**1/16 scale radio-controlled buggy, ready to run**

**Who and why**
Teenagers and adults who want a first serious off-road model for gardens, gravel and short grass. It is electric: the rear wheels drive and the front wheels steer.

**Size and mass**
- At most 290 mm long, 190 mm wide and 105 mm high
- At most 500 g with battery

**Driving**
- Top speed of 18 km/h or more on hard, level ground
- 15 minutes of mixed driving on one charge
- Turning circle of 1.2 m or less, at the outer front wheel
- Ground clearance of 12 mm or more, standing
- Wheel travel of 12 mm or more at every corner
- Owner can set ride height, camber and toe

**Abuse**
- Lands on its wheels from 0.5 m, again and again
- A front wheel knocked against a kerb, at any steering position, must not strip the steering
- Full throttle with the wheels blocked must do no damage
- Dust, grit and damp grass, 0 to 40 °C

**Must work with**
- Our hard-cased two-cell pack: 7.4 V, 650 mAh, 50 x 30 x 14 mm, XT30 plug, charged outside the car
- Our handset, 2405 to 2478 MHz, sold separately
- The owner changes the pack without tools

**Making it**
- 30,000 a year
- We are a model-vehicle maker with plastics and small metalwork
- Our moulding tools can't form screw threads. A thread in plastic is cut afterwards or formed by its screw

## Design

**What the brief asks in numbers**

A car of about 440 g that drops 0.5 m brings 0.44 x 9.81 x 0.5 = 2.2 J, or about 0.54 J a corner. I take 84 N on a front shock and 92 N on a rear one as the landing case; both are estimates to be tested. Fifteen minutes from 650 mAh allows a mean draw of 2.6 A.

**A flat floor with everything on it**

The controller and the pack lie across the middle, the servo in front of them, and the motor behind, ahead of the rear axle. A motor behind the axle would shift its 42 g by about 75 mm and take 42 x 75 / 180 = 18 g off the steered wheels.

The floor is 1.5 mm aluminium 5052, 14 mm above the ground. A flat plate of damp glass-filled nylon needs about 2.4 times the thickness for the same stiffness, 3.6 mm, and leaves under 12 mm of clearance. Ribs would thin it, but they take the floor that the pack and controller need. The nose kicks up 20 degrees, which also gives the kingpins their caster.

**Getting 8.2 to 1 under a 55 mm wheel**

With 55 mm tyres and a motor of about 20,000 rpm free, a reduction of 8.24 gives 20,000 / 8.24 x 0.173 m = 420 m/min, or 25 km/h unloaded. That leaves room for losses above 18.

One gear pair can't do it: even a 12-tooth pinion needs a 99-tooth wheel, 50 mm across, whose teeth pass about 3 mm above the ground. So there are two stages at module 0.5: 18 to 60, then 17 to 42. If the 17 drove the 42 directly, their shafts would be 14.75 mm apart, and the 60-tooth spur, 15.5 mm in radius, would run into the outdrive. A 20-tooth idler moves the shafts 24 mm apart. The motor slides 0.7 mm each way to set the mesh. A bevel differential lets the rear wheels turn at different speeds.

**Landings and jams in the drive**

The spur, faced with cork, runs free between two steel plates under a 10 N spring and slips at about 0.05 N m. At the tyres that is 0.05 x 2.47 / 0.0275 = 4.5 N, just over the car's own weight of 4.3 N, so ordinary driving doesn't slip it.

A clutch that slips for long gets hot, so the controller also measures motor current and is to cut off at 3.1 A. That lies between my estimates for spinning tyres, 2.8 A, and a slipping clutch, 4.4 A.

**Wheels that stay upright**

A hub fixed to a single swinging arm would tilt with it, by about 20 degrees in front over the full stroke. Each wheel therefore has a lower arm and an upper link. The links are M2.5 rods with left- and right-hand threads, so turning one changes its length by 0.9 mm a turn without taking it off. The tie rods are the same and set toe.

The shocks have a 5.5 mm bore, a 2 mm shaft and 8.9 mm of stroke, which gives about 15 mm at the front wheels and 14 mm at the rear. A threaded collar sets ride height. The front spring carries only 1.1 N, so seal friction matters: a soft silicone ring squeezed 12.5% should drag about 0.2 N, still to be tested.

Each shock hangs on a steel standoff, 7 mm from its tower. At 92 N its 2.5 mm stud bears 92 x 7 / 1.53 = 420 MPa, which suits steel hardened to 36 HRC, as that yields at about 1,000 MPa. How long its sharp shoulder lasts is for the landing tests to show. In front, a 3.6 x 5.5 mm beam ties the bulkhead's two uprights together behind the tower.

**Steering that gives way**

Tie rods straight from the servo's arm would start 9 mm inboard of their present place on one side and 20 mm on the other, and swing on a different arc from the upper links, so bumps would steer the car. Two bellcranks and a drag link put the inner balls 14.5 mm from the middle, beside the links' 13.5.

The servo's 8 mm arm swings 30 degrees and moves the link 4 mm, which turns the outer wheel about 22 degrees.

Between servo and arm sit three nested C-rings of 0.45 x 4.6 mm spring strip, wound 18 degrees tight. They hold 0.314 x EI / (3πr), which is 33.5 + 31.4 + 29.5 = 94 N mm, near the 100 I aim for, and then open by up to 35 degrees. The servo gives 300 N mm.

**What each piece is made of**

- Towers, blocks, hubs and gear cases locate things, so they are moulded in 30% glass-filled nylon. Suspension arms, ball cups, wheels, spur and idler take knocks and are plain nylon. Shock bodies, collars, caps and pistons are acetal, and so is the differential's gear. Moulding asks for even walls, draft, and side pins for cross holes.
- Most screws form their own thread. Pin screws, shock caps, collars and shafts go into threads cut after moulding.
- Shell and wing are formed from 0.8 and 1 mm polycarbonate, so they need draft and no undercuts.
- Chassis, motor plate and clutch plates are stamped. Pin screws, headed hinge pins, standoffs and axles are cold headed, which suits 30,000 cars with ten pin screws each.
- The differential's bevel gears, dogbones and outdrives are metal injection moulded.
- Motor, servo, pack, bearings, ball studs, link rods, plain pins, E-clips and O-rings are bought. Each wheel runs on two 4 x 7 x 2.5 mm bearings.

**Putting it together**

Shocks, wheel corners, differential and links are built first. The gears go into the right case half and the left half closes it; then come motor, clutch and cover. On the chassis follow the guards, rear arms and gearbox, then the front arms, steering with bulkhead, servo and towers. Controller, pack, wheels, wing and shell come last. The spring cup is slotted, so it slides onto the shaft after the spring.

**Check against the brief**

- Size: met, 260 x 170 x 93 mm.
- Mass: met, 440 g.
- Top speed: to be tested; 25 km/h unloaded.
- Running time: to be tested; 15 W at 7.4 V is 2.0 A, or 19 minutes.
- Turning circle: to be tested; 2 x (180 / sin 22° + 20.5) = 1.00 m at the outer wheel, but about 1.1 m with the play against it, and that play is an estimate. If it passes 1.2 m, the pivots need closer fits.
- Clearance: met, 14 mm.
- Wheel travel: met, 14 mm at the worse end. The rear shocks share the front's shaft, so their longer bodies gain nothing.
- Ride height, camber and toe: met, but the collars start at their upper end, so the car can only be raised from 14 mm, and toe is set at the front wheels only.
- Landing from 0.5 m: missed on paper. I estimate 116 MPa in the bulkhead's beam, and damp glass-filled nylon breaks at about 110. The beam needs a larger section, to be worked out for repeated landings and the room under the shell, and then tested.
- Kerb knock: missed in part. From straight ahead the wheel reaches its stop when the arm has given 33 to 34 degrees, within the rings' 35. From full lock to the opposite stop, the last 29 degrees or so still drive the servo. Rings for that don't fit under the shell or beside the bulkhead's right strut, so both must make room for larger ones that open by 30 + 34 = 64 degrees and stay below the servo's 300 N mm. Their size has to be worked out.
- Blocked wheels: to be tested; the cut-off depends on firmware still to be written.
- Dust and damp: to be tested. The gears are covered and the board is to be varnished. The ball bearings are stainless, which costs more, because plain steel ones can rust. Nor is 0 to 40 °C shown yet: the pack's output in the cold and the heat of motor and clutch have to be measured.
- Pack and handset: pack fit met, 50 x 30 mm in a bay of 50.4 x 31.9 mm; radio link to be tested.
- Pack change without tools: met, with two clips and a strap with pull tabs.
- Threads in plastic: met, all cut or screw-formed.
- 30,000 a year: the processes are chosen for it, but cycle times, mould cavities and assembly hours have to be worked out.

Other trade-offs: the pivots' play adds up to about 4.7 degrees at a front wheel, so that no pivot binds; it stays open until the turning circle is measured. The ball cups have only 0.85 mm of nylon round their rods, the shock rod ends 1.15 mm round their bushes, and the seal covers hold by a 0.15 mm ledge. All three are to be pulled and knocked in tests before release, and made thicker where they split or let go.

The model below still lacks the larger rings and the room for them, and the stronger beam. Both hold up its release.

design.py (build123d, millimetres) builds the pieces and their assembly, and ends with product, the parts list, where each made piece names the folder of its shop programs. Its other words: bodies: what moves as one, the first standing still; joins: how the copies of a body hold; joints: a tree, each at 0 in the pose drawn; stops: copies that meet at the end of a range; loops: pins that close a linkage; couples: gears, screws, belts and cables; rolls: how it runs on the floor; springs: their two ends; cables: drawn only; order: each copy with the way it comes from, and how far; show: about six seconds of the product at work; along: threaded on before the wire is fixed; yearly: how many are made in a year; spec: the ratings, loads, sizes and flows of such a product. Part 1 of 3:

FILE: design.py
"""1/16 scale two-wheel-drive buggy. x runs rearward from the front axle, +y is the car's right."""
from functools import cache
from itertools import pairwise
from math import acos, asin, atan2, cos, degrees, dist, hypot, pi, radians, sin, sqrt, tan

from build123d import *


X, Y, Z = Vector(1, 0, 0), Vector(0, 1, 0), Vector(0, 0, 1)
CUT, KEEP = Mode.SUBTRACT, Mode.INTERSECT
SIDES = (-1, 1)
DRAFT = 1
PILOT, CLEAR = 1.6, 2.2  # holes for M2 thread-forming screws
RUN_OUT = (2.2, 0.4)  # counterbore that lets a pin screw seat on its shoulder
SINK_D, SINK_H = 3.8, 0.9  # DIN 965 M2 head
PITCH = {1.4: 0.3, 2: 0.4, 2.5: 0.45, 3: 0.5, 6: 0.5, 9: 0.5}
PLAY, SNUG, PIVOT, CLOSE = 0.2, 0.15, 0.1, 0.05  # moulded fits: end play, slip fits, pins, and ball sockets and spigots
PIN_D, PIN_HOLE, KEY = 2, 2 + PIVOT, 1.5

# Wheels: along the axle, 0 is the wheel's outer face
WHEELBASE, FRONT_Y, REAR_Y, TYRE_R, RIM_R, BARREL_R, BAND_R = 180, 84, 82.5, 27.5, 19.6, 18.2, 20.2
FRONT_W, REAR_W, BEAD = 18, 25.5, 2
FRONT_ROWS, REAR_ROWS, SPOKES = 48, 22, 8
HEX_AF, HEX_IN, HEX_OUT, NUT_SEAT, DRIVE_PIN_Z = 8, -10, -6.5, -4.5, -9.2  # 8 mm wheel hexagon
MR74, MR117, MR52 = (4, 7, 2.5), (7, 11, 3), (2, 5, 2)  # ball bearings: bore, outside, width
BEARING_D, _, BEARING_W = MR74
JOURNAL, SEAT_GRIP, LEAD_IN = BEARING_D - 0.01, 0.03, 0.25  # shafts slide into their bearings, which are pushed into the nylon
IDLER_GRIP = 0.08  # unfilled nylon swells by half of this in warm damp air
WHEEL_BEARINGS = (-16.5, -13)
AXLE_END = WHEEL_BEARINGS[0] - PLAY

# Chassis; the nose frame has x along the front hinge pins
FLOOR, PLATE_T, KICK, BEND_X, BEND_R = 14, 1.5, 20, 5.5, 3
DECK = FLOOR + PLATE_T
NOSE_TIP, NOSE_ROOT, NOSE_TOP, NOSE_HALF = -9.4, 6, -3.5, 7.5
NOSE = Pos(BEND_X, 0, DECK + BEND_R) * Rot(0, KICK, 0) * Pos(-NOSE_ROOT, 0, -BEND_R - NOSE_TOP)
GUARD_EDGE = [(27, 21.5), (62, 31.3), (98, 37.8), (153, 34.1)]
CHASSIS_EDGE = [(12, NOSE_HALF), (23, 20.4), *GUARD_EDGE[1:], (157, 21), (166, 12), (199, 12)]
GUARD_SCREWS, GUARD_H, GUARD_END = [(39, 21.3), (80, 31), (127.8, 31.6)], 8, (132, 35.5)  # the guards end ahead of the motor, which draws out sideways
STRUT, STRUT_Z, STRUT_T = (31, 19.3), 30, 2.4
NOSE_SCREW = (-1, 4)

# Front suspension and steering, in the nose frame
F_PIN, F_OUTER, F_EYE = (10.3, 0), (57.5, 4.5), (38, 1)
F_ARM_LINE, F_ARM_T = [F_PIN, (33, -1.5), (44, 3.8), F_OUTER], 4
F_ARM_FRONT, F_ARM_REAR, F_FORK, F_FORK_END = -11.5, 6.5, (-8.7, -2.7), 0.1
BLOCK_X, BLOCK_TOP = (-8.3, 2.3), 3.8
KINGPIN, CASTER_HALF, EAR, EAR_R = (-2.2, 63.5, 6.1), 4.5, 2.8, 3
CASTER_X, LOCK = (F_FORK[0] + PLAY, F_FORK[1] - PLAY), 25  # the outer wheel of a turn meets its stop at this angle
SHOULDER_HOLE, SHOULDER_L, PIN_SCREW_L, PIN_TIP_D = 3.1, EAR + 2 * PLAY, 4.4, 1.5  # pin screws
SHOULDER_D, FRONT_PIN_L = SHOULDER_HOLE - SNUG, F_ARM_REAR - F_ARM_FRONT
BALL_D, BALL_RISE, STUD_L = 4, 3.9, 4.4  # 4 mm ball stud, M2
F_CAMBER_IN, F_CAMBER_OUT = (-8, 13.5, 8.3), (-5.7, F_OUTER[0], 11.6)  # seats of the ball studs
STEER_ARM = (10, -3.5, 2.5)
CRANK, CRANK_L, RACK_Z, BULKHEAD_Z = (7.8, 5.5), 8, (1.7, 5.5), (13, 15)
BEAM_W, BEAM_H = 3.6, 5.5  # a beam across the bulkhead's deck joins the tower's uprights, and takes the landing from them
ROD_RELIEF = (3, 0.9)  # the uprights' feet are bevelled over the tie rods
CRANK_POST_D, CRANK_PLAY = 4, 0.17  # post and bore are both moulded
RACK_STUD, LINK_STUD = (13, 14.5, RACK_Z[1]), (20.5, -10.5, 7.5)
F_SHOCK_X, F_SHOCK_TOP, F_TOWER_TIP, F_TOWER_SCREWS = 1.2, (17.7, 37.2), (21.4, 37.6), [(13.7, 16), (13.7, 21)]
TOWER_T, TOWER_PAD, STANDOFF = 3, 0.6, 7
F_TOWER_X = F_SHOCK_X + STANDOFF + TOWER_PAD
CUP_L, CUP_OFFSET, CUP_PILOT = 16.5, 3.5, 2.05
TURNBUCKLE_D, TURNBUCKLE_L, TURNBUCKLE_HEX = 2.5, 25, (3.5, -2, 2)  # M2.5 left and right hand: 0.9 a turn; it forms its thread in the cups, which keep the setting

# Rear suspension
R_PIN, R_OUTER, R_ARM_T, R_EYE_AT = (11, 20.5), (58, 21.5), 4.4, 30
R_ARM_L, R_ARM_TILT = dist(R_PIN, R_OUTER), atan2(R_OUTER[1] - R_PIN[1], R_OUTER[0] - R_PIN[0])
R_EYE = (R_PIN[0] + R_EYE_AT * cos(R_ARM_TILT), R_PIN[1] + R_EYE_AT * sin(R_ARM_TILT))
R_ARM_HALF, R_FORK, R_BLOCK_T, R_BLOCK_TOP, FOOT = 10, 7, 5, 18, (12.7, 4.7)
R_SHOCK_X, R_SHOCK_TOP, R_TOWER_TIP = 174, (22, 65.2), (26.2, 67.2)
R_TOWER_X = R_SHOCK_X + STANDOFF + TOWER_PAD
R_TOWER_SCREW, STAY_SCREW = (4.2, 45), (7, 54.5)
R_CAMBER_IN, R_CAMBER_OUT = (188.5, 14, 37), (WHEELBASE, 55.5, 36)

# Shocks: along the shock, 0 is the top eye
F_BODY_L, R_BODY_L, SHOCK_BORE, SHOCK_THREAD, CAP_THREAD = 25.5, 31, 5.5, 9, 6
RELIEF, COLLAR_TOP, COLLAR_H, CAP_H, CAP_L, ROD_END_L, CUP_T = 8.75, 7.7, 2.5, 2, 4, 7.5, 1.2
SHAFT_L, SHAFT_IN, CLIP_AT, CLIP_T, PISTON_T = 24, 4, 20.6, 0.4, 1.6
SHAFT_GUIDE, CAP_HEX, BUSH_D, BUSH_L = PIN_D + 0.03, (6, -CAP_H, -0.6), 3.2, 4
MOUTH_D, MOUTH_LEAD, MOUTH_ANGLE = 6.3, 0.5, 20  # seat of the cap's O-ring in the body, and its lead-in
OIL_ML = {"front": 0.22, "rear": 0.35}  # emulsion shocks: 0.1 ml of air stays over the oil and takes up the 0.03 ml of the shaft
SPRING_D, SPRING_WIRE, STUD_IN, STUD_OUT = 11.2, 0.7, 8, 5.4
F_SHOCK_L, R_SHOCK_L = dist(F_SHOCK_TOP, F_EYE), dist(R_SHOCK_TOP, R_EYE)
F_SPRING_L, R_SPRING_L = (span - COLLAR_TOP - COLLAR_H - ROD_END_L - CUP_T for span in (F_SHOCK_L, R_SHOCK_L))

# Drive: gear centres are (x, z) from the differential's axis
MODULE, BACKLASH, GEAR_W = 0.5, 0.1, 5
PINION_Z, SPUR_Z, TOP_Z, IDLER_Z, DIFF_Z, SUN_Z, SPIDER_Z = 18, 60, 17, 20, 42, 16, 10
DIFF_X, DIFF_H, TOP, MOTOR_ANGLE = 183, 28.5, (-21.5, 11), 214
GEARBOX = Pos(DIFF_X, 0, DIFF_H)
CASE_IN, CASE_OUT, CASE_BOSS = 5.7, 7, 9.5
LIP_W, LIP_H = 0.5, 0.6  # a lip on the right half enters a rebate in the left, and sets their bearing seats in line
CASE_SCREWS = [(-30.2, 14.5), (-12, 13.5), (-20.5, -2.5)]
DIFF_IN, DIFF_OUT, DIFF_R, DIFF_SCREW_R, FLATS = 4, 5.4, 9.7, 7.6, 3
DIFF_SCREW_D, DIFF_SCREW_L, DIFF_PILOT = 1.4, 5, 1.1  # the wall between sun gears and tooth roots is three of these screws wide
MOTOR_PLATE_T, PLUG_Y, PLUG_HOLE = 2, 23.4, 8
PLATE_Y = CASE_OUT + MOTOR_PLATE_T
MOTOR_D, MOTOR_L, MOTOR_PITCH, MOTOR_FLAT = 24, 30, 17, 0.8  # size 280
MOTOR_TRAVEL = 0.7  # each way in its slots: sets the mesh, and takes pinions of 16 to 20 teeth
PINION_Y, PINION_HUB, PINION_HUB_D, PINION_L, PINION_BORE, SET_SCREW_Z = 9.6, 3, 7, 7, 2.02, 1.5
SPUR_Y, SPUR_W, SPUR_WEB, PAD_T, SLIPPER_T, SLIPPER_D, SLIPPER_SPRING_L = 11.7, 3, 1.5, 0.5, 1, 20, 4.2
PAD_BORE, SLIPPER_COIL, SLIPPER_WASHER = 10, (0.7, 5.8), (2.7, 6, 0.5)  # the coil (wire, outside) passes over the shaft's flats
SLIPPER_HALF = SPUR_WEB / 2 + PAD_T + SLIPPER_T
FLATS_END, TOP_END = SPUR_Y + SLIPPER_HALF + 1.5, 23
CUP_D, CUP_BORE, CUP_SLOT, BONE_IN, BONE_OUT = 7, 4.6, 1.7, 15, 62
SUN_STEM, OUTDRIVE_NECK, OUTDRIVE_FLOOR, OUTDRIVE_SCREW, BOSS_HOLE = 4, 5.4, 12.3, 10.9, 6.4
OUTDRIVE_SEAT = CASE_IN + MR117[2] + PLAY / 2

# Electrics
SERVO, SAVER_ARM, SAVER_Z, SERVO_LUG, MOUNT_X = (34.5, 5.5, 29.5), 8, (5.7, 7.1), 14.2, (42.5, 48)
RINGS, RING_R, RING_T, RING_Z, RING_GAP = ("Inner saver ring", "Middle saver ring", "Outer saver ring"), 6.6, 0.45, (1, 5.6), 30
RING_PRELOAD, SAVER_GIVE, SAVER_TORQUE = 18, 35, 100  # the rings hold to 100 N mm; from straight ahead the spindles meet their stops before the saver meets its own
SAVER_R, SAVER_LUG_R, SAVER_SPLIT = 7.8, (5, 10), SAVER_Z[1] - STUD_L  # the lugs of hub and arm lie one behind the other in the gap of the rings
ESC_X, ESC_SIZE, TAPE_T, BOARD_SIZE, BOARD_Z, BOARD_T, LID_Z = 76, (33, 47), 0.8, (30, 44), 4.7, 1, 9.5
BOARD_SCREWS = [(-11.8, -18.8), (11.8, 18.8)]
BOARD_POSTS = [(11.8, -18.8), (-11.8, 18.8), (11.2, -3), (11.2, 9), (7.5, 3), (-12, -2)]
LAMP, MOTOR_LEADS = (-12.4, -1.6), 4.8  # the motor's leads are soldered in; only the pack has a plug, a keyed XT30
PLUGS = {"battery": (11.2, 3, 5.8, 10.8), "motor": (4.8, -14.8, 2.4, MOTOR_LEADS + 2.4), "servo": (-12, -8, 3.6, 8.8), "switch": (2.5, 18.5, 11, 3.6)}
BATTERY_X, BATTERY_SIZE, HOOK_Y, HOOK_H = 110, (30, 50, 14), 27.3, 8.5
HOOK_HALF, STRAP_T, STRAND_W, STRAP_BAR, STRAP_SHORT = 2.1, 2, 3.2, 2.2, 0.6
BRACE_SCREW = (129, 4.5)

# Shell. A row: x, height of the spine, then (y, z) of spine edge, gutter, rail (2), sill, scoop, crease, shoulder, and y of the hem
SKIN, NOSE_Z, DECK_Z, F_POST_X, R_POST_X, POST_D, CLIP_WIRE = 0.8, 35, 47.5, 7, 143, 4, 0.8
CAB_Y, CAB_Z, CAB_LEAN = 16.5, 55.6, 16


def cab(z):
    """A point (y, z) on the cab's flat side."""
    return CAB_Y + (CAB_Z - z) * tan(radians(CAB_LEAN)), z


SHELL_ROWS = [
    (-12.5, 29.8, (2, 29.8), (5, 29.8), (8, 29.8), (11, 29.8), (13, 29.6), (15, 29.2), (17, 28.4), (19.5, 26), 21),
    (3.5, NOSE_Z, (2, NOSE_Z), (5, NOSE_Z), (8, NOSE_Z), (11, NOSE_Z), (13, 34.8), (15, 34.4), (17, 33.6), (19.5, 31), 21),
    (13.5, NOSE_Z, (2, NOSE_Z), (5, NOSE_Z), (8, NOSE_Z), (11, NOSE_Z), (13, 34.8), (15, 34.4), (17, 33.6), (19.5, 31), 21),
    (22, 38.8, (2, 38.6), (9, 38), (11, 40.3), (12.5, 40.8), (13.9, 40.8), (15.3, 40.5), (17, 39.7), (20, 37), 21.6),
    (36, 40.2, (2, 40), (9.5, 39.6), (12, 41), (14.5, 41.2), (16.5, 41), (18.3, 40.6), (20, 40), (24.2, 37), 25.8),
    (50.5, 42.6, (2, 42.4), (12.5, 41.6), (15, 43), cab(42.8), cab(41.2), (22.5, 40.7), (24.3, 40.1), (28.5, 36.9), 30.2),
    (67, 55.4, (2, 55.2), (12, 54.3), (14, 56), cab(55.4), cab(40.5), (24.5, 39.7), (27.5, 39.1), (32.4, 35.6), 34.2),
    (82, 56, (2, 55.8), (12, 54.7), (14, 56.3), cab(55.7), cab(39.8), (26, 38.4), (30.5, 38.1), (35.6, 34), 37.2),
    (90, 56, (2, 55.8), (12, 54.7), (14, 56.3), cab(55.7), cab(39.4), (25, 35.2), (31.3, 36.5), (37.1, 33.1), 38.6),
    (98, 56, (2, 55.8), (12, 54.7), (14, 56.3), cab(55.7), cab(39.1), (24.5, 34.8), (32, 34.7), (38.4, 27.1), 39.5),
    (117, 55.4, (2, 55.2), (12, 54.1), (14, 56), cab(55.4), cab(39.6), (24.3, 36), (29.2, 38.6), (37, 30.8), 38.4),
    (124.5, 52.5, (2, 52.3), (12.5, 51.4), (14.7, 52.3), cab(51.7), cab(42.4), (24, 41.4), (28, 40.4), (36.3, 32.4), 37.9),
    (133.5, DECK_Z, (2, DECK_Z), (14, DECK_Z), (16, 48.3), (18, 48), (21, 46), (24, 44.4), (26.8, 42.4), (35.6, 34.3), 37.3),
    (156, DECK_Z, (2, DECK_Z), (7.5, DECK_Z), (11, 51.1), (15, 50.9), (18.5, 50.1), (21.5, 48.9), (24, 47.3), (33.2, 38.8), 35.6),
    (166, 48, (1.6, 48.2), (3.4, 49.8), (6, 52), (11, 52), (15, 51.6), (18, 50.7), (20.8, 49.5), (29.6, 37.3), 33.6),
    (172, 52.6, (2, 52.6), (4, 52.6), (6, 52.6), (9, 52.6), (12, 52.6), (14.5, 52.4), (17, 51.6), (24.5, 37.8), 30),
    (181, 54, (2, 54), (4, 54), (6, 54), (8, 54), (10, 54), (11.7, 53.9), (13.5, 53.6), (19.5, 40), 25)]
SHELL_TRIM = [(-11, 3.5), (3.5, 8.6), (25.2, 8.6), (25.2, 17), (21.5, 21), (21.5, 45), (153.6, 45), (153.6, 34.2), (163.5, 28), (174.5, 21.5), (179, 15)]
WINDOWS = [[(54, 41.9), (68.5, 52.4), (109.2, 52), (104.6, 40.2)], [(113.7, 52), (122.3, 47.6), (118, 41.2), (108.6, 40.5)]]
TRIM_R = 3.2  # corners left by the router
POST_HOLE, WING_HOLE = 4.8, 2.5
BLISTER_Y, BLISTER_R, NOSE_BUMP = (5.5, 19.7), 18, (30, 5.2, 38.3)  # the blister is a drum over the gear cover

# Wing. A level: z, half width, x of the rear corners, x of the rear wall's middle
WING_SKIN, WING_FRONT, WING_PAD_Z, WING_SCREW = 1, 187.5, 64.5, (203, 7.1)
WING_LEVELS = [(61.5, 42.5, 223, 216.7), (74.7, 55.6, 231.8, 226.6), (94, 56.6, 233.4, 227.6)]
WING_BLEND, WING_TOP, WING_LIP, WING_CORNER = 4, 92.8, [(47, 81.5), (53.5, 87)], (198.4, 87)


def polar(at, r, angle):
    return at[0] + r * cos(radians(angle)), at[1] + r * sin(radians(angle))


def bearing_to(a, b):
    return degrees(atan2(b[1] - a[1], b[0] - a[0]))


def corner(a, b, across):
    """The angle between two sides of a triangle."""
    return degrees(acos((a * a + b * b - across * across) / (2 * a * b)))


def centres(z1, z2):
    return MODULE * (z1 + z2) / 2


def mesh(a, za, turn, b, zb):
    """How gear b stands when gear a stands at turn."""
    return bearing_to(a, b) + 180 + 180 / zb - (turn - bearing_to(a, b)) * za / zb


IDLER = polar(TOP, centres(TOP_Z, IDLER_Z), bearing_to(TOP, (0, 0)) - corner(centres(TOP_Z, IDLER_Z), hypot(*TOP), centres(IDLER_Z, DIFF_Z)))
MOTOR = polar(TOP, centres(PINION_Z, SPUR_Z), MOTOR_ANGLE)
MOTOR_SCREWS = [polar(MOTOR, MOTOR_PITCH / 2, MOTOR_ANGLE + 90 * s) for s in SIDES]
COVER_SCREWS = [polar(MOTOR, 13.6, 150), polar(TOP, 19.8, 257)]
IDLER_TURN = mesh((0, 0), DIFF_Z, 0, IDLER, IDLER_Z)
TOP_TURN = mesh(IDLER, IDLER_Z, IDLER_TURN, TOP, TOP_Z)
PINION_TURN = mesh(TOP, SPUR_Z, TOP_TURN, MOTOR, PINION_Z)
BONE_L = dist((DIFF_X, BONE_IN, DIFF_H), (WHEELBASE, BONE_OUT, TYRE_R))
CHASSIS_SCREWS = [(x, s * y) for x, y in [*GUARD_SCREWS, (sum(MOUNT_X) / 2, SERVO_LUG), (BATTERY_X, HOOK_Y), BRACE_SCREW] for s in SIDES]
FOOT_SCREWS = [(DIFF_X + e * FOOT[0], s * FOOT[1]) for e in SIDES for s in SIDES]


def side(point, s):
    return Vector(point[0], s * point[1], point[2])


def nose(point, s=1):
    return (NOSE * Pos(side(point, s))).position


U, W = nose(tuple(X)) - NOSE.position, nose(tuple(Z)) - NOSE.position
F_WHEEL_Y = FRONT_Y - KINGPIN[1]
STEER_STUD = tuple(Vector(KINGPIN) + Vector(STEER_ARM))
SAVER_STUD = Vector(SERVO) - X * SAVER_Z[1] - Z * SAVER_ARM
LINK_BALLS = nose(LINK_STUD) + W * BALL_RISE, SAVER_STUD - X * BALL_RISE
SERVO_LINK_L = (LINK_BALLS[1] - LINK_BALLS[0]).length


def thread(d, at, way, length, male=False, forming=False):
    return {"male": male, "d": d, "pitch": -PITCH[d] if forming else PITCH[d], "from": tuple(Vector(at)), "to": tuple(Vector(at) + way * length)}


def shock_threads(length):
    return [thread(SHOCK_THREAD, (0, 0, 4 - length), Z, length - 4 - RELIEF, True), thread(CAP_THREAD, (0, 0, -length), Z, CAP_L + 1)]


RACK_STUDS = [*[side(RACK_STUD, s) for s in SIDES], LINK_STUD]
CRANK_END = (CRANK[0] + CRANK_L, CRANK[1], RACK_Z[1])
CASTER_W, HUB_HALF = CASTER_X[1] - CASTER_X[0], R_FORK - PLAY
THREADS = {
    "Pin screw": [thread(2, (0, 0, -SHOULDER_L - PIN_SCREW_L), Z, PIN_SCREW_L - 0.4, True)],
    "Outer hinge pin": [thread(2, (0, 0, -SHOULDER_L - CASTER_W), Z, CASTER_W - 0.4, True)],
    "Standoff": [thread(2, (0, 0, -STUD_OUT), Z, STUD_OUT - 1.5, True), thread(2.5, (0, 0, STANDOFF + STUD_IN), -Z, STUD_IN - 2.5, True)],
    "Front axle": [thread(3, (0, 0, 1), -Z, 6.7, True), thread(2.5, (0, 0, AXLE_END), Z, 4.8)],
    "Rear axle": [thread(3, (0, 0, 1), -Z, 6.7, True)],
    "Top shaft": [thread(2.5, (0, 0, TOP_END), -Z, 6.5, True)],
    "Pinion": [thread(2, (3.5, 0, SET_SCREW_Z), -X, 2.6)],
    "Outdrive": [thread(2, (0, CUP_D / 2, OUTDRIVE_SCREW), -Y, (CUP_D - FLATS) / 2)],
    "Motor plate": [thread(2, (x, z, MOTOR_PLATE_T), -Z, MOTOR_PLATE_T) for x, z in COVER_SCREWS],
    "Drag link": [thread(2, side(CRANK_END, s), -Z, RACK_Z[1] - RACK_Z[0]) for s in SIDES],
    "Rear hub": [thread(2, (s * HUB_HALF, 0, 0), X * -s, PIN_SCREW_L + 0.6) for s in SIDES],
    "Front shock body": shock_threads(F_BODY_L),
    "Rear shock body": shock_threads(R_BODY_L),
    "Shock collar": [thread(SHOCK_THREAD, (0, 0, COLLAR_H), -Z, COLLAR_H)],
    "Shock cap": [thread(CAP_THREAD, (0, 0, CAP_L), -Z, CAP_L - 1.3, True)],
    "Shock shaft": [thread(2, (0, 0, 0), Z, SHAFT_IN + 0.3, True)],
    "Rod end": [thread(2, (0, 0, ROD_END_L), -Z, SHAFT_IN + 0.6)]}
HAND = {-1: "Left", 1: "Right"}
for s in SIDES:
    THREADS[f"{HAND[s]} caster block"] = [thread(2, side((CASTER_X[0], *F_OUTER), s), X, CASTER_W), thread(2, side(KINGPIN, s) + Z * CASTER_HALF, -Z, 2 * CASTER_HALF - RUN_OUT[1])]


# ---- Sketch and feature helpers
def both(half):
    """A half outline (a, b) with its mirror image (a, -b)."""
    return [*half, *[(a, -b) for a, b in reversed(half) if b]]


def across(half):
    """A half outline (a, b) with its mirror image (-a, b)."""
    return [*half, *[(-a, b) for a, b in reversed(half) if a]]

def outline(points, r=0, mode=Mode.ADD):
    face = Face(Wire.make_polygon(points))
    face = face if face.normal_at().Z > 0 else Face(Wire.make_polygon(points[::-1]))
    add(face.fillet_2d(r, face.vertices()) if r else face, mode=mode)

def bar(*spots, mode=Mode.ADD):
    """Circles (x, y, r), each joined to the next by its tangents."""
    for (*a, ra), (*b, rb) in pairwise(spots):
        way, lean = bearing_to(a, b), degrees(acos((ra - rb) / dist(a, b)))
        ends = [polar(b, rb, way + t) for t in (-lean, 0, lean)], [polar(a, ra, way + t) for t in (lean, 180, -lean)]
        add(Face(Wire([*[Edge.make_three_point_arc(*e) for e in ends], Edge.make_line(ends[0][2], ends[1][0]), Edge.make_line(ends[1][2], ends[0][0])])), mode=mode)


def discs(spots, r, mode=Mode.ADD):
    with Locations(*spots):
        Circle(r, mode=mode)


def flatted(d, flats, mode=Mode.ADD):
    add(Face(Wire.make_circle(d / 2)) & Face.make_rect(d + 1, flats), mode=mode)


def block(x, y, z, mode=Mode.ADD):
    add(Solid.make_box(*[abs(b - a) for a, b in (x, y, z)], Plane((min(x), min(y), min(z)))), mode=mode)


def rod(at, way, d, length, mode=Mode.ADD):
    add(Solid.make_cylinder(d / 2, length, Plane(at, z_dir=way)), mode=mode)


def bore(at, way, d, length):
    rod(at, way, d, length, CUT)


def sink(at, way, depth, d=2):
    """A countersunk screw hole."""
    k = d / 2
    add(Solid.make_cone(k * SINK_D / 2, k, k * SINK_H, Plane(at, z_dir=way)), mode=CUT)
    bore(at, way, d + PLAY, depth)


def bearing_seat(mouth, way, bearing, grip=SEAT_GRIP):
    _, d, width = bearing
    bore(mouth, way, d - grip, width)
    add(Solid.make_cone(d / 2 + LEAD_IN, d / 2 - grip, LEAD_IN + grip, Plane(mouth, z_dir=way)), mode=CUT)


def tap(name, blind=(), counterbore=None):
    """The piece's tapped holes; those listed as blind run on at the core size."""
    for k, t in enumerate(THREADS[name]):
        run = Vector(t["to"]) - Vector(t["from"])
        if not t["male"]:
            bore(t["from"], run, t["d"], run.length)
        if counterbore:
            bore(t["from"], run, *counterbore)
        if k in blind:
            bore(t["to"], run, t["d"] - t["pitch"], 2 * t["pitch"])


def turned(points, mode=Mode.ADD):
    """Revolves a half section (r, z) about z."""
    revolve(Plane.XZ * Face(Wire.make_polygon(points)), Axis.Z, mode=mode)


def sector(r, z, start, angle):
    """A part of a ring about z."""
    add(Rot(0, 0, start) * Solid.revolve(Plane.XZ * Face(Wire.make_polygon([(r[0], z[0]), (r[1], z[0]), (r[1], z[1]), (r[0], z[1])])), angle, Axis.Z))


def hexagon(af, z0, z1, mode=Mode.ADD, sides=6):
    corners = [polar((0, 0), af / 2 / cos(pi / sides), 360 * k / sides) for k in range(sides)]
    extrude(Pos(0, 0, min(z0, z1)) * Face(Wire.make_polygon(corners)), abs(z1 - z0), dir=Z, mode=mode)


def crosswise(y):
    """A sketch plane (x, z) at y; it extrudes toward -y."""
    return Plane.XZ.offset(-y)


def handed(piece, s):
    return piece if s > 0 else mirror(piece, Plane.XZ)


def teeth(z):
    """The outline of a 20 degree involute gear with a tooth on +x."""
    pitch = MODULE * z / 2
    base, root, tip = pitch * cos(radians(20)), pitch - 1.25 * MODULE, pitch + MODULE
    roll = lambda r: degrees(tan(acos(min(base / r, 1))) - acos(min(base / r, 1)))
    half = lambda r: degrees((pi * MODULE - BACKLASH) / 4 / pitch) + roll(pitch) - roll(r)
    flank = lambda k, s: [polar((0, 0), r, 360 * k / z + s * half(r)) for r in (root, pitch - MODULE / 4, tip)]
    edges = []
    for k in range(z):
        up, down = flank(k, -1), flank(k, 1)[::-1]
        edges += [Edge.make_three_point_arc(*up), Edge.make_line(up[2], down[0]), Edge.make_three_point_arc(*down), Edge.make_line(down[2], flank(k + 1, -1)[0])]
    add(Face(Wire(edges)))


def bevel_teeth(z, mate, front, back, radius):
    """A 25 degree straight bevel gear whose apex is the origin."""
    cone, step = atan2(z, mate), 2 / hypot(z, mate)
    base = asin(sin(cone) * cos(radians(25)))
    roll = lambda g: acos(min(cos(g) / cos(base), 1)) / sin(base) - acos(min(tan(base) / tan(g), 1))
    flank = [(tan(g), degrees(0.42 * pi / z + roll(cone) - roll(g))) for g in (cone - 1.15 * step, cone, cone + 0.8 * step)]
    rim = [polar((0, 0), r, 360 * k / z + s * a) for k in range(z) for s in SIDES for r, a in flank[::-s]]
    add(Solid.make_loft([Wire.make_polygon([(x * h, y * h, h) for x, y in rim]) for h in (front, back)], ruled=True))
    rod((0, 0, 0), Z, 2 * radius, back + 1, KEEP)


def spline_shaft(d, mode=Mode.ADD):
    """The 20-tooth spline of a micro servo."""
    outline([polar((0, 0), d / 2 - 0.2 * (k % 2), 9 * k) for k in range(40)], mode=mode)


# ---- Wheels and tyres
def wheel(width):
    with BuildPart() as spoke:
        with BuildSketch(Plane.XZ):
            outline([(5.6, -1), (18.6, -1), (18.6, -13), (17.4, -13), (15.5, -7.5), (12, -5.2), (9, -6), (5.6, -9)])
        extrude(amount=1, both=True)
        with BuildSketch(Plane.YZ):
            outline(across([(0.55, -1), (0.4, -13)]))
        extrude(amount=20, mode=KEEP)
    with BuildPart() as p:
        turned([(1.6, NUT_SEAT), (4.8, NUT_SEAT), (5, -1.4), (6, -0.4), (6.9, -0.2), (17, -0.6), (17.6, -0.6), (17.8, 0), (RIM_R, 0), (RIM_R, -BEAD), (BAND_R, -BEAD),
                (BAND_R - 0.2, BEAD - width), (RIM_R, BEAD - width), (RIM_R, -width), (BARREL_R, -width), (BARREL_R - 0.3, -1.8), (6.4, -1.6), (6.2, HEX_IN + 0.2), (1.6, HEX_IN + 0.2)])
        hexagon(HEX_AF + SNUG, HEX_IN, HEX_OUT, CUT)
        with PolarLocations(0, SPOKES):
            add(spoke.part)
    return p.part


def make_front_wheel():
    return wheel(FRONT_W)


def make_rear_wheel():
    return wheel(REAR_W)


def sidewalls(width, shoulder):
    """Closes a tyre's section below its crown, which ends 1 short of the rim's width."""
    half, inside = width / 2, shoulder - 1.8
    for s in SIDES:
        ThreePointArc((shoulder, s * (half - 1)), (shoulder - 0.5, s * (half + 0.1)), (shoulder - 1.7, s * (half + 0.6)))
        Polyline((shoulder - 1.7, s * (half + 0.6)), (RIM_R, s * half), (RIM_R, s * (half - BEAD)), (inside - 1, s * (half - BEAD)), (inside + 0.6, s * (half - 5)))
    Line((inside + 0.6, 5 - half), (inside + 0.6, half - 5))


def make_front_tyre():
    crown, edge = TYRE_R - 0.7, FRONT_W / 2 - 1
    shoulder, pin = sqrt(crown ** 2 - edge ** 2), Pos(0, 0, TYRE_R - 1.1) * Solid.make_cone(0.8, 0.55, 1.1)
    with BuildPart() as p:
        with BuildSketch(Plane.XZ):
            with BuildLine():
                ThreePointArc((shoulder, -edge), (crown, 0), (shoulder, edge))
                sidewalls(FRONT_W, shoulder)
            make_face()
        revolve(axis=Axis.Z)
        add([Rot(0, 0, (k + 0.25 + row % 2 / 2) * 360 / FRONT_ROWS) * Rot(0, 90 + 3.7 * row, 0) * pin for k in range(FRONT_ROWS) for row in range(-4, 5)])
    return p.part


def make_rear_tyre():
    crown, shoulder, edge, step = TYRE_R - 0.6, TYRE_R - 1.6, REAR_W / 2 - 1, 360 / REAR_ROWS
    lug = extrude(SlotOverall(2.2, 0.9), -1)
    with BuildPart() as vee:
        with BuildSketch():
            outline(both([(-3.4, 0.4), (-1.9, 0.4), (1.7, 4), (4, 4), (4, 3.4), (2.1, 3.4), (-1.3, 0)]))
        extrude(amount=-1.4)
    with BuildPart() as fins:
        with BuildSketch(Plane.XZ):
            for s in SIDES:
                outline([(r, s * (REAR_W / 2 + z)) for r, z in [(26.4, -1.6), (26, 0.2), (24.6, 1), (22.6, 0.8), (22.6, -0.4), (25.2, -1.6)]])
        extrude(amount=0.4, both=True)
    lugs = [(0, -4.4), (0, 0), (0, 4.4), (1, -2.2), (1, 2.2), (2, 0), (3, -2.2), (3, 2.2)]
    pitch = [*[Rot(0, 0, q * step / 4) * Pos(TYRE_R, 0, z) * Rot(0, 90, 0) * lug for q, z in lugs],
             *[Rot(0, 0, step / 2) * Pos(TYRE_R - 0.35, 0, -s * 7.6) * Rot(0, 90 + 8 * s, 0) * Rot(0, 0, 90 - 90 * s) * vee.part for s in SIDES], Rot(0, 0, step / 2) * fins.part]
    with BuildPart() as p:
        with BuildSketch(Plane.XZ):
            with BuildLine():
                Polyline((shoulder, -edge), (crown, -5.7), (crown, 5.7), (shoulder, edge))
                sidewalls(REAR_W, shoulder)
            make_face()
        revolve(axis=Axis.Z)
        for s in SIDES:
            turned([(r, s * (edge - z)) for r, z in [(shoulder - 0.3, 0.9), (shoulder + 0.75, 0.7), (shoulder + 0.7, 0.1), (shoulder - 0.3, 0.1)]])
        with PolarLocations(0, REAR_ROWS, start_angle=step / 8):
            add(pitch)
    return p.part


FRONT_AXLE = [(0, AXLE_END), (1.8, AXLE_END), (JOURNAL / 2, WHEEL_BEARINGS[0]), (JOURNAL / 2, -10.5), (2.5, -10.5), (2.5, HEX_OUT), (1.5, HEX_OUT), (1.5, 1), (0, 1)]


def make_front_axle():
    with BuildPart() as p:
        turned(FRONT_AXLE)
        hexagon(HEX_AF, HEX_IN, HEX_OUT)
        tap("Front axle", blind=[1])
    return p.part


AXLE_SLOT, DRIVE_PIN_HOLE = (-23.4, -18.4), 1.55
REAR_AXLE = [(0, -17.85), (CUP_BORE / 2, -17.85), (CUP_BORE / 2, AXLE_SLOT[0]), (CUP_D / 2, AXLE_SLOT[0]), (CUP_D / 2, -16.9), (2.5, -16.9), (2.5, -16.5),
             (JOURNAL / 2, -16.5), (JOURNAL / 2, -6.8), (1.5, -6.5), (1.5, 1), (0, 1)]


def make_rear_axle():
    with BuildPart() as p:
        turned(REAR_AXLE)
        block((-4, 4), (-CUP_SLOT / 2, CUP_SLOT / 2), AXLE_SLOT, CUT)
        bore((-3, 0, DRIVE_PIN_Z), X, DRIVE_PIN_HOLE, 6)
    return p.part


def make_wheel_hex():  # the corners over the pin's ends are cut back, which leaves room for the gate's vestige
    with BuildPart() as p:
        hexagon(HEX_AF, HEX_IN, HEX_OUT)
        Box(HEX_AF, 20, 30, mode=KEEP)
        rod((0, 0, HEX_IN), -Z, 5.6, 0.5 - PLAY)
        bore((0, 0, HEX_OUT), -Z, BEARING_D + SNUG, 5)
        block((-5, 5), (-0.8, 0.8), (HEX_IN - 1, DRIVE_PIN_Z + 0.75), CUT)
    return p.part


# ---- Chassis
def make_chassis():
    with BuildPart() as p:
        with BuildSketch(Plane.XY.offset(FLOOR)):
            outline(both([(0, NOSE_HALF), *CHASSIS_EDGE]), 2)
        extrude(amount=PLATE_T)
        split(bisect_by=Plane.YZ.offset(BEND_X))
        revolve(p.faces().sort_by(Axis.X)[0], Axis((BEND_X, 0, DECK + BEND_R), Y), KICK)
        with BuildSketch(Plane(NOSE).offset(NOSE_TOP)) as tongue:
            outline(both([(NOSE_TIP, NOSE_HALF), (NOSE_ROOT, NOSE_HALF)]))
            fillet(tongue.vertices().group_by(Axis.X)[0], 2)
            discs(both([NOSE_SCREW]), CLEAR / 2, CUT)
        extrude(amount=-PLATE_T)
        for x, y in CHASSIS_SCREWS + FOOT_SCREWS:
            sink((x, y, FLOOR), Z, PLATE_T)
    return p.part


def make_side_guard(s):
    inner = [GUARD_END, (GUARD_END[0], 27.5), (124, 27.5), (123.5, 34.6), (101, 36.1), (97, 33.3), (80, 27.6), (62, 26), (39, 18), (27, 16.5)]
    pockets = [[(44, 24.6), (44, 21.3), (59, 26.6), (59, 28.9)], [(62, 29.9), (62, 27.4), (76, 28.7), (76, 32.4)], [(84, 33.8), (84, 30.5), (97, 34.7), (97, 36.2)]]
    with BuildPart() as p:
        with BuildSketch(Plane.XY.offset(DECK)):
            outline(GUARD_EDGE[:-1] + inner, 1)
            stop = BATTERY_X - BATTERY_SIZE[0] / 2 - 1.2
            bar((stop, 20, 1), (stop, 32.5, 1))
        extrude(amount=GUARD_H, taper=DRAFT / 2)
        with BuildSketch(Plane.XY.offset(DECK + 1.2)):
            for pocket in pockets:
                outline(pocket, 0.4)
        extrude(amount=GUARD_H, taper=-DRAFT / 2, mode=CUT)
        add(Pos(*STRUT, DECK) * Solid.make_cone(2.3, 2.1, STRUT_Z - DECK))
        bore((*STRUT, STRUT_Z), -Z, PILOT, 6.5)
        for at in GUARD_SCREWS:
            bore((*at, DECK), Z, PILOT, GUARD_H)
    return handed(p.part, s)


def make_bumper():
    under = NOSE_TOP - PLATE_T
    with BuildPart() as p:
        with BuildSketch(Plane.XZ):
            outline([(2.5, under), (-9.6, under), (-12.4, under + 3.4), (-12.4, 4.2), (-13.9, 4.2), (-13.9, under + 2.9), (-10.3, under - 1.5), (2.5, under - 1.5)], 0.5)
        extrude(amount=7.2, both=True)
        for at in both([NOSE_SCREW]):
            sink((*at, under - 1.5), Z, 1.5)
    return p.part


def make_front_pivot_block():  # two lips over the edges of the chassis keep it from slewing
    (x0, x1), lip, under = BLOCK_X, NOSE_HALF + CLOSE, NOSE_TOP - PLATE_T
    with BuildPart() as p:
        with BuildSketch(Plane.YZ.offset(x0)):
            outline(across([(lip, NOSE_TOP), (lip, under), (lip + 1.4, under), (lip + 1.9, -1), (F_PIN[0], 1), (7, BLOCK_TOP)]))
            discs(across([F_PIN]), 2.6)
            discs(across([F_PIN]), PIN_HOLE / 2, CUT)
        extrude(amount=x1 - x0)
        with BuildSketch():
            with Locations((-5.2, -3.7), (-5.2, 3.7)):
                RectangleRounded(3.4, 6, 0.8)
            with Locations((-0.6, 0)):
                RectangleRounded(3, 3, 0.8)
            discs(both([NOSE_SCREW]), CLEAR / 2)
        extrude(amount=5, both=True, mode=CUT)
    return p.part


LEVEL = NOSE.inverse()
BULKHEAD_HOLES = [((F_POST_X - 3, 0, NOSE_Z + CLIP_WIRE / 2 + 0.1), X, 1, 6), *[((*at, STRUT_Z + STRUT_T), -Z, CLEAR, STRUT_T + 1) for at in both([STRUT])]]


def bulkhead_moulding():  # camber ears, bellcrank deck, tower uprights, struts and front body post in one piece
    tower, (deck, top) = F_TOWER_X + TOWER_T, BULKHEAD_Z
    post, foot = (LEVEL * Pos(F_POST_X, 0, NOSE_Z)).position, (LEVEL * Pos(*STRUT, STRUT_Z + STRUT_T / 2)).position
    with BuildPart() as struts:
        with BuildSketch():
            for s in SIDES:
                bar((15, s * 13.8, 1.9), (foot.X, s * foot.Y, 2.6))
        extrude(amount=30)
        add(LEVEL * Solid.make_box(60, 60, STRUT_T, Plane((0, -30, STRUT_Z))), mode=KEEP)
    with BuildPart() as p:
        with BuildSketch(Plane.XY.offset(BLOCK_TOP)):
            outline(both([(-7.5, 7), (0, 7), (2, 5), (3.8, 5)]), 0.5)
            for s in SIDES:
                bar((-4.5, s * 6, 2.5), (F_CAMBER_IN[0], s * F_CAMBER_IN[1], 2.6))
        extrude(amount=2.4)
        for s in SIDES:
            rod(side(F_CAMBER_IN, s), -Z, 5.2, 3)
            add(Pos(NOSE_SCREW[0], s * NOSE_SCREW[1], BLOCK_TOP) * Solid.make_cone(2.3, 2.2, 6.5))
        with BuildSketch(Plane.XZ):
            outline([(1, BLOCK_TOP), (3.8, BLOCK_TOP), (4, top), (1.2, top)])
        extrude(amount=5, both=True)
        with BuildSketch(Plane.XY.offset(deck)):
            outline(both([(2, 5), (5, 8.8), (tower + 0.4, 10.4), (tower + 0.4, 15.5), (16, 15.5), (15, 6)]), 0.3)
        extrude(amount=top - deck)
        with BuildSketch(Plane.XY.offset(deck)):
            with Locations((tower + 0.3 + BEAM_W / 2, 0)):
                Rectangle(BEAM_W, 2 * F_TOWER_SCREWS[0][0])
        extrude(amount=BEAM_H, taper=DRAFT)
        add(LEVEL * Solid.make_box(20, 21, 10, Plane((-6, -10.5, NOSE_Z - SKIN))), mode=CUT)
        with BuildSketch(Plane.XY.offset(deck)):
            with Locations(*both([(tower + 2.2, F_TOWER_SCREWS[0][0])])):
                Rectangle(4.8, 4.7)
        extrude(amount=F_TOWER_SCREWS[1][1] + 2.3 - deck, taper=DRAFT / 1.5)
        for s in SIDES:
            block((tower - 1, tower), (s * 11, s * 17), (deck, 30), CUT)
        with BuildSketch(Plane.YZ.offset(tower)):
            edge, (wide, high) = F_TOWER_SCREWS[0][0] + 2.4, ROD_RELIEF
            for s in SIDES:
                outline([(s * (edge - wide), deck), (s * edge, deck), (s * edge, deck + high)])
        extrude(amount=5, mode=CUT)
        add(struts.part)
        add(Pos(post.X, 0, BLOCK_TOP) * Solid.make_cone(POST_D / 2 + 0.15, POST_D / 2, post.Z + 2 - BLOCK_TOP))
        with Locations(post + Z * 2):
            Sphere(POST_D / 2)
        for s in SIDES:
            bore((NOSE_SCREW[0], s * NOSE_SCREW[1], BLOCK_TOP), Z, PILOT, 7)
            sink((CRANK[0], s * CRANK[1], top), -Z, top - deck)
            for y, z in F_TOWER_SCREWS:
                bore((tower, s * y, z), X, PILOT, 4.6)
            bore(side(F_CAMBER_IN, s), -Z, PILOT, F_CAMBER_IN[2] - BLOCK_TOP)
    return p.part


def make_bulkhead():
    with BuildPart() as p:
        add(bulkhead_moulding())
        for at, way, d, length in BULKHEAD_HOLES:
            add(LEVEL * Solid.make_cylinder(d / 2, length, Plane(at, z_dir=way)), mode=CUT)
    return p.part


def tower_tips(x, inner, outer):
    """The raised pads of a shock tower, each with two holes."""
    with BuildSketch(Plane.YZ.offset(x)) as pads:
        for s in SIDES:
            bar((s * inner[0], inner[1], 2.6), (s * outer[0], outer[1], 2.6))
    extrude(pads.sketch, -TOWER_PAD)
    for y, z in across([inner, outer]):
        bore((x - 1, y, z), X, 2.5 + PIVOT, TOWER_T + 2)


def make_front_tower():
    with BuildPart() as p:
        with BuildSketch(Plane.YZ):
            outline(across([(0, 30.8), (17, 39.4), (22, 35.4), (17.5, 28), (16, 21), (16.4, 13.4), (11, 13.4), (10.6, 20), (5, 25), (0, 25.4)]), 1.5)
            for s in SIDES:
                bar((s * F_SHOCK_TOP[0], F_SHOCK_TOP[1], 3), (s * F_TOWER_TIP[0], F_TOWER_TIP[1], 3))
                outline([(s * 16.3, 35.2), (s * 12.6, 24), (s * 3, 27.8)], 0.8, CUT)
            discs(across(F_TOWER_SCREWS), CLEAR / 2, CUT)
        extrude(amount=TOWER_T)
        tower_tips(0, F_SHOCK_TOP, F_TOWER_TIP)
    return p.part


# ---- Front suspension and steering
def make_front_arm(s):
    pocket = (F_SHOCK_X - BUSH_L / 2, F_SHOCK_X + BUSH_L / 2)
    with BuildPart() as p:
        with BuildSketch(Plane.YZ.offset(F_ARM_FRONT)):
            bar(*[(*at, F_ARM_T / 2) for at in F_ARM_LINE])
            discs([F_EYE], 2.3)
            discs([F_PIN], EAR_R - 0.2)
            discs([F_OUTER], EAR_R)
        extrude(amount=FRONT_PIN_L)
        with BuildSketch(Plane.XY.offset(-5)):
            outline([(F_FORK_END, 62), (F_FORK_END, 53), (5.7, 42), (5.7, 34), (3.5, 28), (F_ARM_REAR, 14), (F_ARM_REAR, 5), (12, 5), (12, 62)], 1)
            outline([(BLOCK_X[0] - 0.2, 5), (BLOCK_X[0] - 0.2, 13.4), (BLOCK_X[1] + 0.2, 13.4), (BLOCK_X[1] + 0.2, 5)], 0.5)
            outline([(F_FORK[0], 62), (F_FORK[0], 53), (F_FORK[1], 53), (F_FORK[1], 62)], 1)
            for window in ([(-9, 15.2), (3.6, 15.2), (2.8, 18.6), (-9, 17)], [(-9, 18.8), (2.2, 20.4), (1.4, 23.6), (-9, 23)], [(-9, 24.8), (-2.8, 25.4), (-2.8, 33), (-6, 35), (-9, 41)],
                           [(-9, 44), (-5.5, 41), (-2.6, 42), (-9, 50.8)], [(-1, 43.4), (2.2, 43.4), (-1.8, 51.2), (-6.6, 51.2)], [(pocket[0], 31), (pocket[1], 33), (pocket[1], 41.6), (pocket[0], 41.6)]):
                outline(window, 0.6)
        extrude(amount=14, mode=CUT)
        bore((F_ARM_FRONT, *F_PIN), X, PIN_HOLE, FRONT_PIN_L)
        bore((pocket[1], *F_EYE), X, CLEAR, 4)
        bore((pocket[0], *F_EYE), -X, PILOT, 6)
        bore((F_ARM_FRONT, *F_OUTER), X, SHOULDER_HOLE, EAR)
        bore((F_FORK_END, *F_OUTER), -X, PIN_TIP_D + PIVOT, EAR)
    return handed(p.part, s)


def make_caster_block(s):
    (x0, x1), stop = CASTER_X, polar(KINGPIN, 5.2, 143.4 + LOCK)
    with BuildPart() as p:
        with BuildSketch(Plane.XY.offset(KINGPIN[2])):
            outline([(x0, 55), (x1, 55), (x1, 61), (-1.2, 62), (-4.2, 64.2), (x0, 60)], 0.6)
            discs([KINGPIN[:2]], 2.2)
            discs([(-5.4, 60.7)], 0.9, CUT)
        extrude(amount=CASTER_HALF, both=True, taper=DRAFT / 2)
        with BuildSketch(Plane.XY.offset(KINGPIN[2])):
            bar((-5.6, 62.8, 1.1), (*stop, 0.9))
        extrude(amount=2, both=True)
        rod(F_CAMBER_OUT, -Z, 4.4, 2)
        bore(F_CAMBER_OUT, -Z, PILOT, STUD_L + 0.6)
        tap("Right caster block", counterbore=RUN_OUT)
        bore(Vector(KINGPIN) - Z * CASTER_HALF, Z, *RUN_OUT)
    return handed(p.part, s)


def bearing_barrel(y, z):
    """Seats for two MR74 bearings with a rib between; y is the wheel's outer face."""
    inner, outer = (y + at for at in WHEEL_BEARINGS)
    rod((0, inner, z), Y, 10, outer + BEARING_W - inner)
    bore((0, inner, z), Y, 6, 7)
    bearing_seat((0, inner, z), Y, MR74)
    bearing_seat((0, outer + BEARING_W, z), -Y, MR74)

def make_spindle():
    gap, start = CASTER_HALF + PLAY, F_WHEEL_Y + WHEEL_BEARINGS[0]
    with BuildPart() as p:
        with BuildSketch():
            bar((0, 0, EAR_R - 0.1), (0, 4.5, 2.5))
            Circle(SHOULDER_HOLE / 2, mode=CUT)
        extrude(amount=gap + EAR, both=True)
        block((-3, 3), (-3, start), (-gap, gap), CUT)
        with BuildSketch():
            bar((4, 6, 1.6), (7.5, 3, 1.5), (*STEER_ARM[:2], 2.2))
        extrude(amount=STEER_ARM[2], both=True, taper=DRAFT)
        bearing_barrel(F_WHEEL_Y, 0)
        bore(STEER_ARM, -Z, PILOT, 2 * STEER_ARM[2])
    return p.part


def make_bellcrank():
    with BuildPart() as p:
        with BuildSketch():
            bar((0, 0, 3.2), (CRANK_L, 0, 2.6))
        extrude(amount=EAR)
        add(Solid.make_cone(3.2, 3.1, BULKHEAD_Z[0] - RACK_Z[1] - 0.4))
        bore((0, 0, 0), Z, CRANK_POST_D + CRANK_PLAY, 8)
        bore((CRANK_L, 0, 0), Z, SHOULDER_HOLE, EAR)
    return p.part


def make_bellcrank_post():  # a spanner holds its collar while the screw goes in
    with BuildPart() as p:
        top = BULKHEAD_Z[0] - RACK_Z[1]
        rod((0, 0, 0), Z, CRANK_POST_D, top)
        hexagon(5.5, -1.5, 0.1)
        bore((0, 0, top), -Z, PILOT, top + 1.5)
    return p.part


def make_drag_link():
    x = CRANK[0] + CRANK_L
    with BuildPart() as p:
        with BuildSketch(Plane.XY.offset(RACK_Z[0])):
            bar((RACK_STUD[0], -RACK_STUD[1], 2.3), (x, -CRANK[1], 2.2), (x, CRANK[1], 2.2), (*RACK_STUD[:2], 2.3))
        extrude(amount=RACK_Z[1] - RACK_Z[0])
        with BuildSketch(Plane.XY.offset(LINK_STUD[2] - STUD_L)):
            bar((x, LINK_STUD[1] + 0.5, 1.4), (*LINK_STUD[:2], 2.2))
        extrude(amount=RACK_Z[1] - LINK_STUD[2] + STUD_L)
        for seat in RACK_STUDS:
            rod(seat, -Z, 4.4, STUD_L)
            bore(seat, -Z, PILOT, STUD_L)
        tap("Drag link", counterbore=RUN_OUT)
    return p.part


def socket(place):
    """A snap socket for a 4 mm ball, open toward -z."""
    add(place * Solid.make_sphere((BALL_D + CLOSE) / 2), mode=CUT)
    add(place * Solid.make_cylinder(1.8, 4, Plane.XY.offset(-4)), mode=CUT)
    add(place * Solid.make_box(7, 7, 3, Plane((-3.5, -3.5, -4.7))), mode=CUT)


def ball_cup(offset):
    with BuildPart() as p:
        Sphere(3)
        with BuildSketch(Plane.YZ.offset(CUP_L)):
            with Locations((offset, 0)):
                RegularPolygon(2.1, 6, major_radius=False)
        extrude(amount=-9.5 if offset else -13)
        with BuildSketch():
            bar((1, 0, 1.9), (7, offset, 2))
        extrude(amount=1.5, both=True)
        socket(Location())
        bore((CUP_L, offset, 0), -X, CUP_PILOT, 8.2 if offset else 10.2)
    return p.part


def make_ball_cup():
    return ball_cup(0)


def make_steering_cup(s):
    return ball_cup(s * CUP_OFFSET)


def make_servo_link():
    with BuildPart() as p:
        with Locations((0, 0), (SERVO_LINK_L, 0)):
            Sphere(3)
        rod((0, 0, 0), X, 3, SERVO_LINK_L)
        socket(Location())
        socket(Pos(SERVO_LINK_L, 0, 0) * Rot(180, 0, 0))
        block((SERVO_LINK_L - 1.45, SERVO_LINK_L + 1.45), (-4, 0), (-1.35, 3), CUT)
    return p.part


SCREW_HEAD, HEAD_SOCKET = [(2, 0), (2, 0.4), (1.7, 0.9), (1.1, 1.3), (0, 1.3)], (KEY, 1.3, 0.4)
SHOULDER = [(1, -SHOULDER_L), (SHOULDER_D / 2, -SHOULDER_L), (SHOULDER_D / 2, 0), *SCREW_HEAD]
PIN_SCREW = [(0, -SHOULDER_L - PIN_SCREW_L), (1, -SHOULDER_L - PIN_SCREW_L), *SHOULDER]
OUTER_PIN = [*[(r, -SHOULDER_L - CASTER_W - z) for r, z in [(0, EAR + PLAY), (PIN_TIP_D / 2, EAR + PLAY), (PIN_TIP_D / 2, 0), (1, 0)]], *SHOULDER]
CLIP_GROOVE = (1.5, 0.5)  # DIN 6799 size 1.5: diameter, width
FRONT_PIN_END, FRONT_PIN_GROOVE = -FRONT_PIN_L - 1.7, -FRONT_PIN_L - 0.1 - CLIP_GROOVE[1]
FRONT_PIN = [(0, FRONT_PIN_END), (0.8, FRONT_PIN_END), (1, FRONT_PIN_END + 0.2), (1, 0), (1.7, 0), (1.7, 0.5), (1.4, 0.8), (0, 0.8)]


def socket_head(section):
    with BuildPart() as p:
        turned(section)
        hexagon(*HEAD_SOCKET, CUT)
    return p.part


def make_pin_screw():  # its thread carries a nylon locking patch, as the outer hinge pin's does
    return socket_head(PIN_SCREW)


def make_outer_hinge_pin():  # screwed through the caster block, with a journal in each ear of the arm
    return socket_head(OUTER_PIN)


def make_front_hinge_pin():  # an E-clip behind the arm keeps it in
    with BuildPart() as p:
        turned(FRONT_PIN)
        add(up(FRONT_PIN_GROOVE) * tube(CLIP_GROOVE[0], 3, CLIP_GROOVE[1]), mode=CUT)
    return p.part


# ---- Rear suspension
def make_rear_pivot_block():
    pin = (R_PIN[0], R_PIN[1] - DECK)
    with BuildPart() as p:
        with BuildSketch(Plane.YZ.offset(R_ARM_HALF + 0.2)):
            outline(across([(12, 0), (12, R_BLOCK_TOP - DECK)]))
            for s in SIDES:
                bar((s * pin[0], pin[1], 2.4), (s * pin[0], 1.6, 1.6))
        extrude(amount=R_BLOCK_T)
        for s in SIDES:
            bore((R_ARM_HALF + 0.2, s * pin[0], pin[1]), X, PIN_HOLE, 3)
            bore((FOOT[0], s * FOOT[1], 0), Z, CLEAR, 3)
    return p.part


def make_rear_arm():
    shift, eye, end = DIFF_X - WHEELBASE, R_SHOCK_X - WHEELBASE, R_FORK + EAR
    x0, x1 = shift - R_ARM_HALF, shift + R_ARM_HALF
    with BuildPart() as p:
        with BuildSketch(Plane.YZ):
            bar((0, 0, R_ARM_T / 2), (R_ARM_L, 0, R_ARM_T / 2))
            discs([(R_ARM_L, 0)], EAR_R)
        extrude(amount=15, both=True)
        with BuildSketch():
            outline([(x0, -4), (x0, 4), (-10.5, 22), (-10.5, 36), (-end, 41), (-end, 52), (end, 52), (end, 41), (x1, 6), (x1, -4)], 1)
            outline([(x0 + 4.5, -5), (x0 + 4.5, 3), (x1 - 4.5, 3), (x1 - 4.5, -5)], 1, CUT)
            outline([(-R_FORK, 43.5), (-R_FORK, 54), (R_FORK, 54), (R_FORK, 43.5)], 0.6, CUT)
            for window in ([(-5, 5), (9, 5), (-6.8, 15)], [(10.6, 6.6), (9.6, 20), (-6.4, 17.2)], [(-7.4, 19.2), (9.3, 22.2), (8.7, 29), (2, 29), (0, 22.6), (-7.8, 22)],
                           [(2, 31), (8.5, 31), (7.6, 40), (-1, 35)], [(-7.8, 36), (-3.5, 36), (6, 41.7), (-7.4, 41.7)], [(eye - 2, 24), (eye + 2, 24), (eye + 2, 34), (eye - 2, 34)]):
                outline(window, 0.6, CUT)
        extrude(amount=R_ARM_T, both=True, mode=KEEP)
        bore((x0, 0, 0), X, PIN_HOLE, x1 - x0)
        bore((eye - 2, R_EYE_AT, 0), -X, CLEAR, 3)
        bore((eye + 2, R_EYE_AT, 0), X, PILOT, 6)
        bore((-end, R_ARM_L, 0), X, SHOULDER_HOLE, 2 * end)
    return p.part


def make_rear_hub():
    axle, half = TYRE_R - R_OUTER[1], HUB_HALF
    y, top = R_CAMBER_OUT[1] - R_OUTER[0], R_CAMBER_OUT[2] - R_OUTER[1]
    with BuildPart() as p:
        with BuildSketch(Plane.YZ):
            bar((0, 0, 2.2), (9.5, 0.4, 1.5))
        extrude(amount=half, both=True)
        with BuildSketch():
            outline([(half + 1, 2.5), (half, 2.5), (3, 11.5), (half + 1, 11.5)])
            mirror(about=Plane.YZ)
        extrude(amount=3, both=True, mode=CUT)
        with BuildSketch(Plane.YZ):
            outline([(y, top - STUD_L), (11, top - STUD_L), (11, axle + 5.6), (2, top - 1), (y, top - 1)])
        extrude(amount=1.8, both=True)
        rod((0, y, top), -Z, 4.8, STUD_L)
        bearing_barrel(REAR_Y - R_OUTER[0], axle)
        bore((0, y, top), -Z, PILOT, STUD_L)
        tap("Rear hub", blind=[0, 1], counterbore=RUN_OUT)
    return p.part
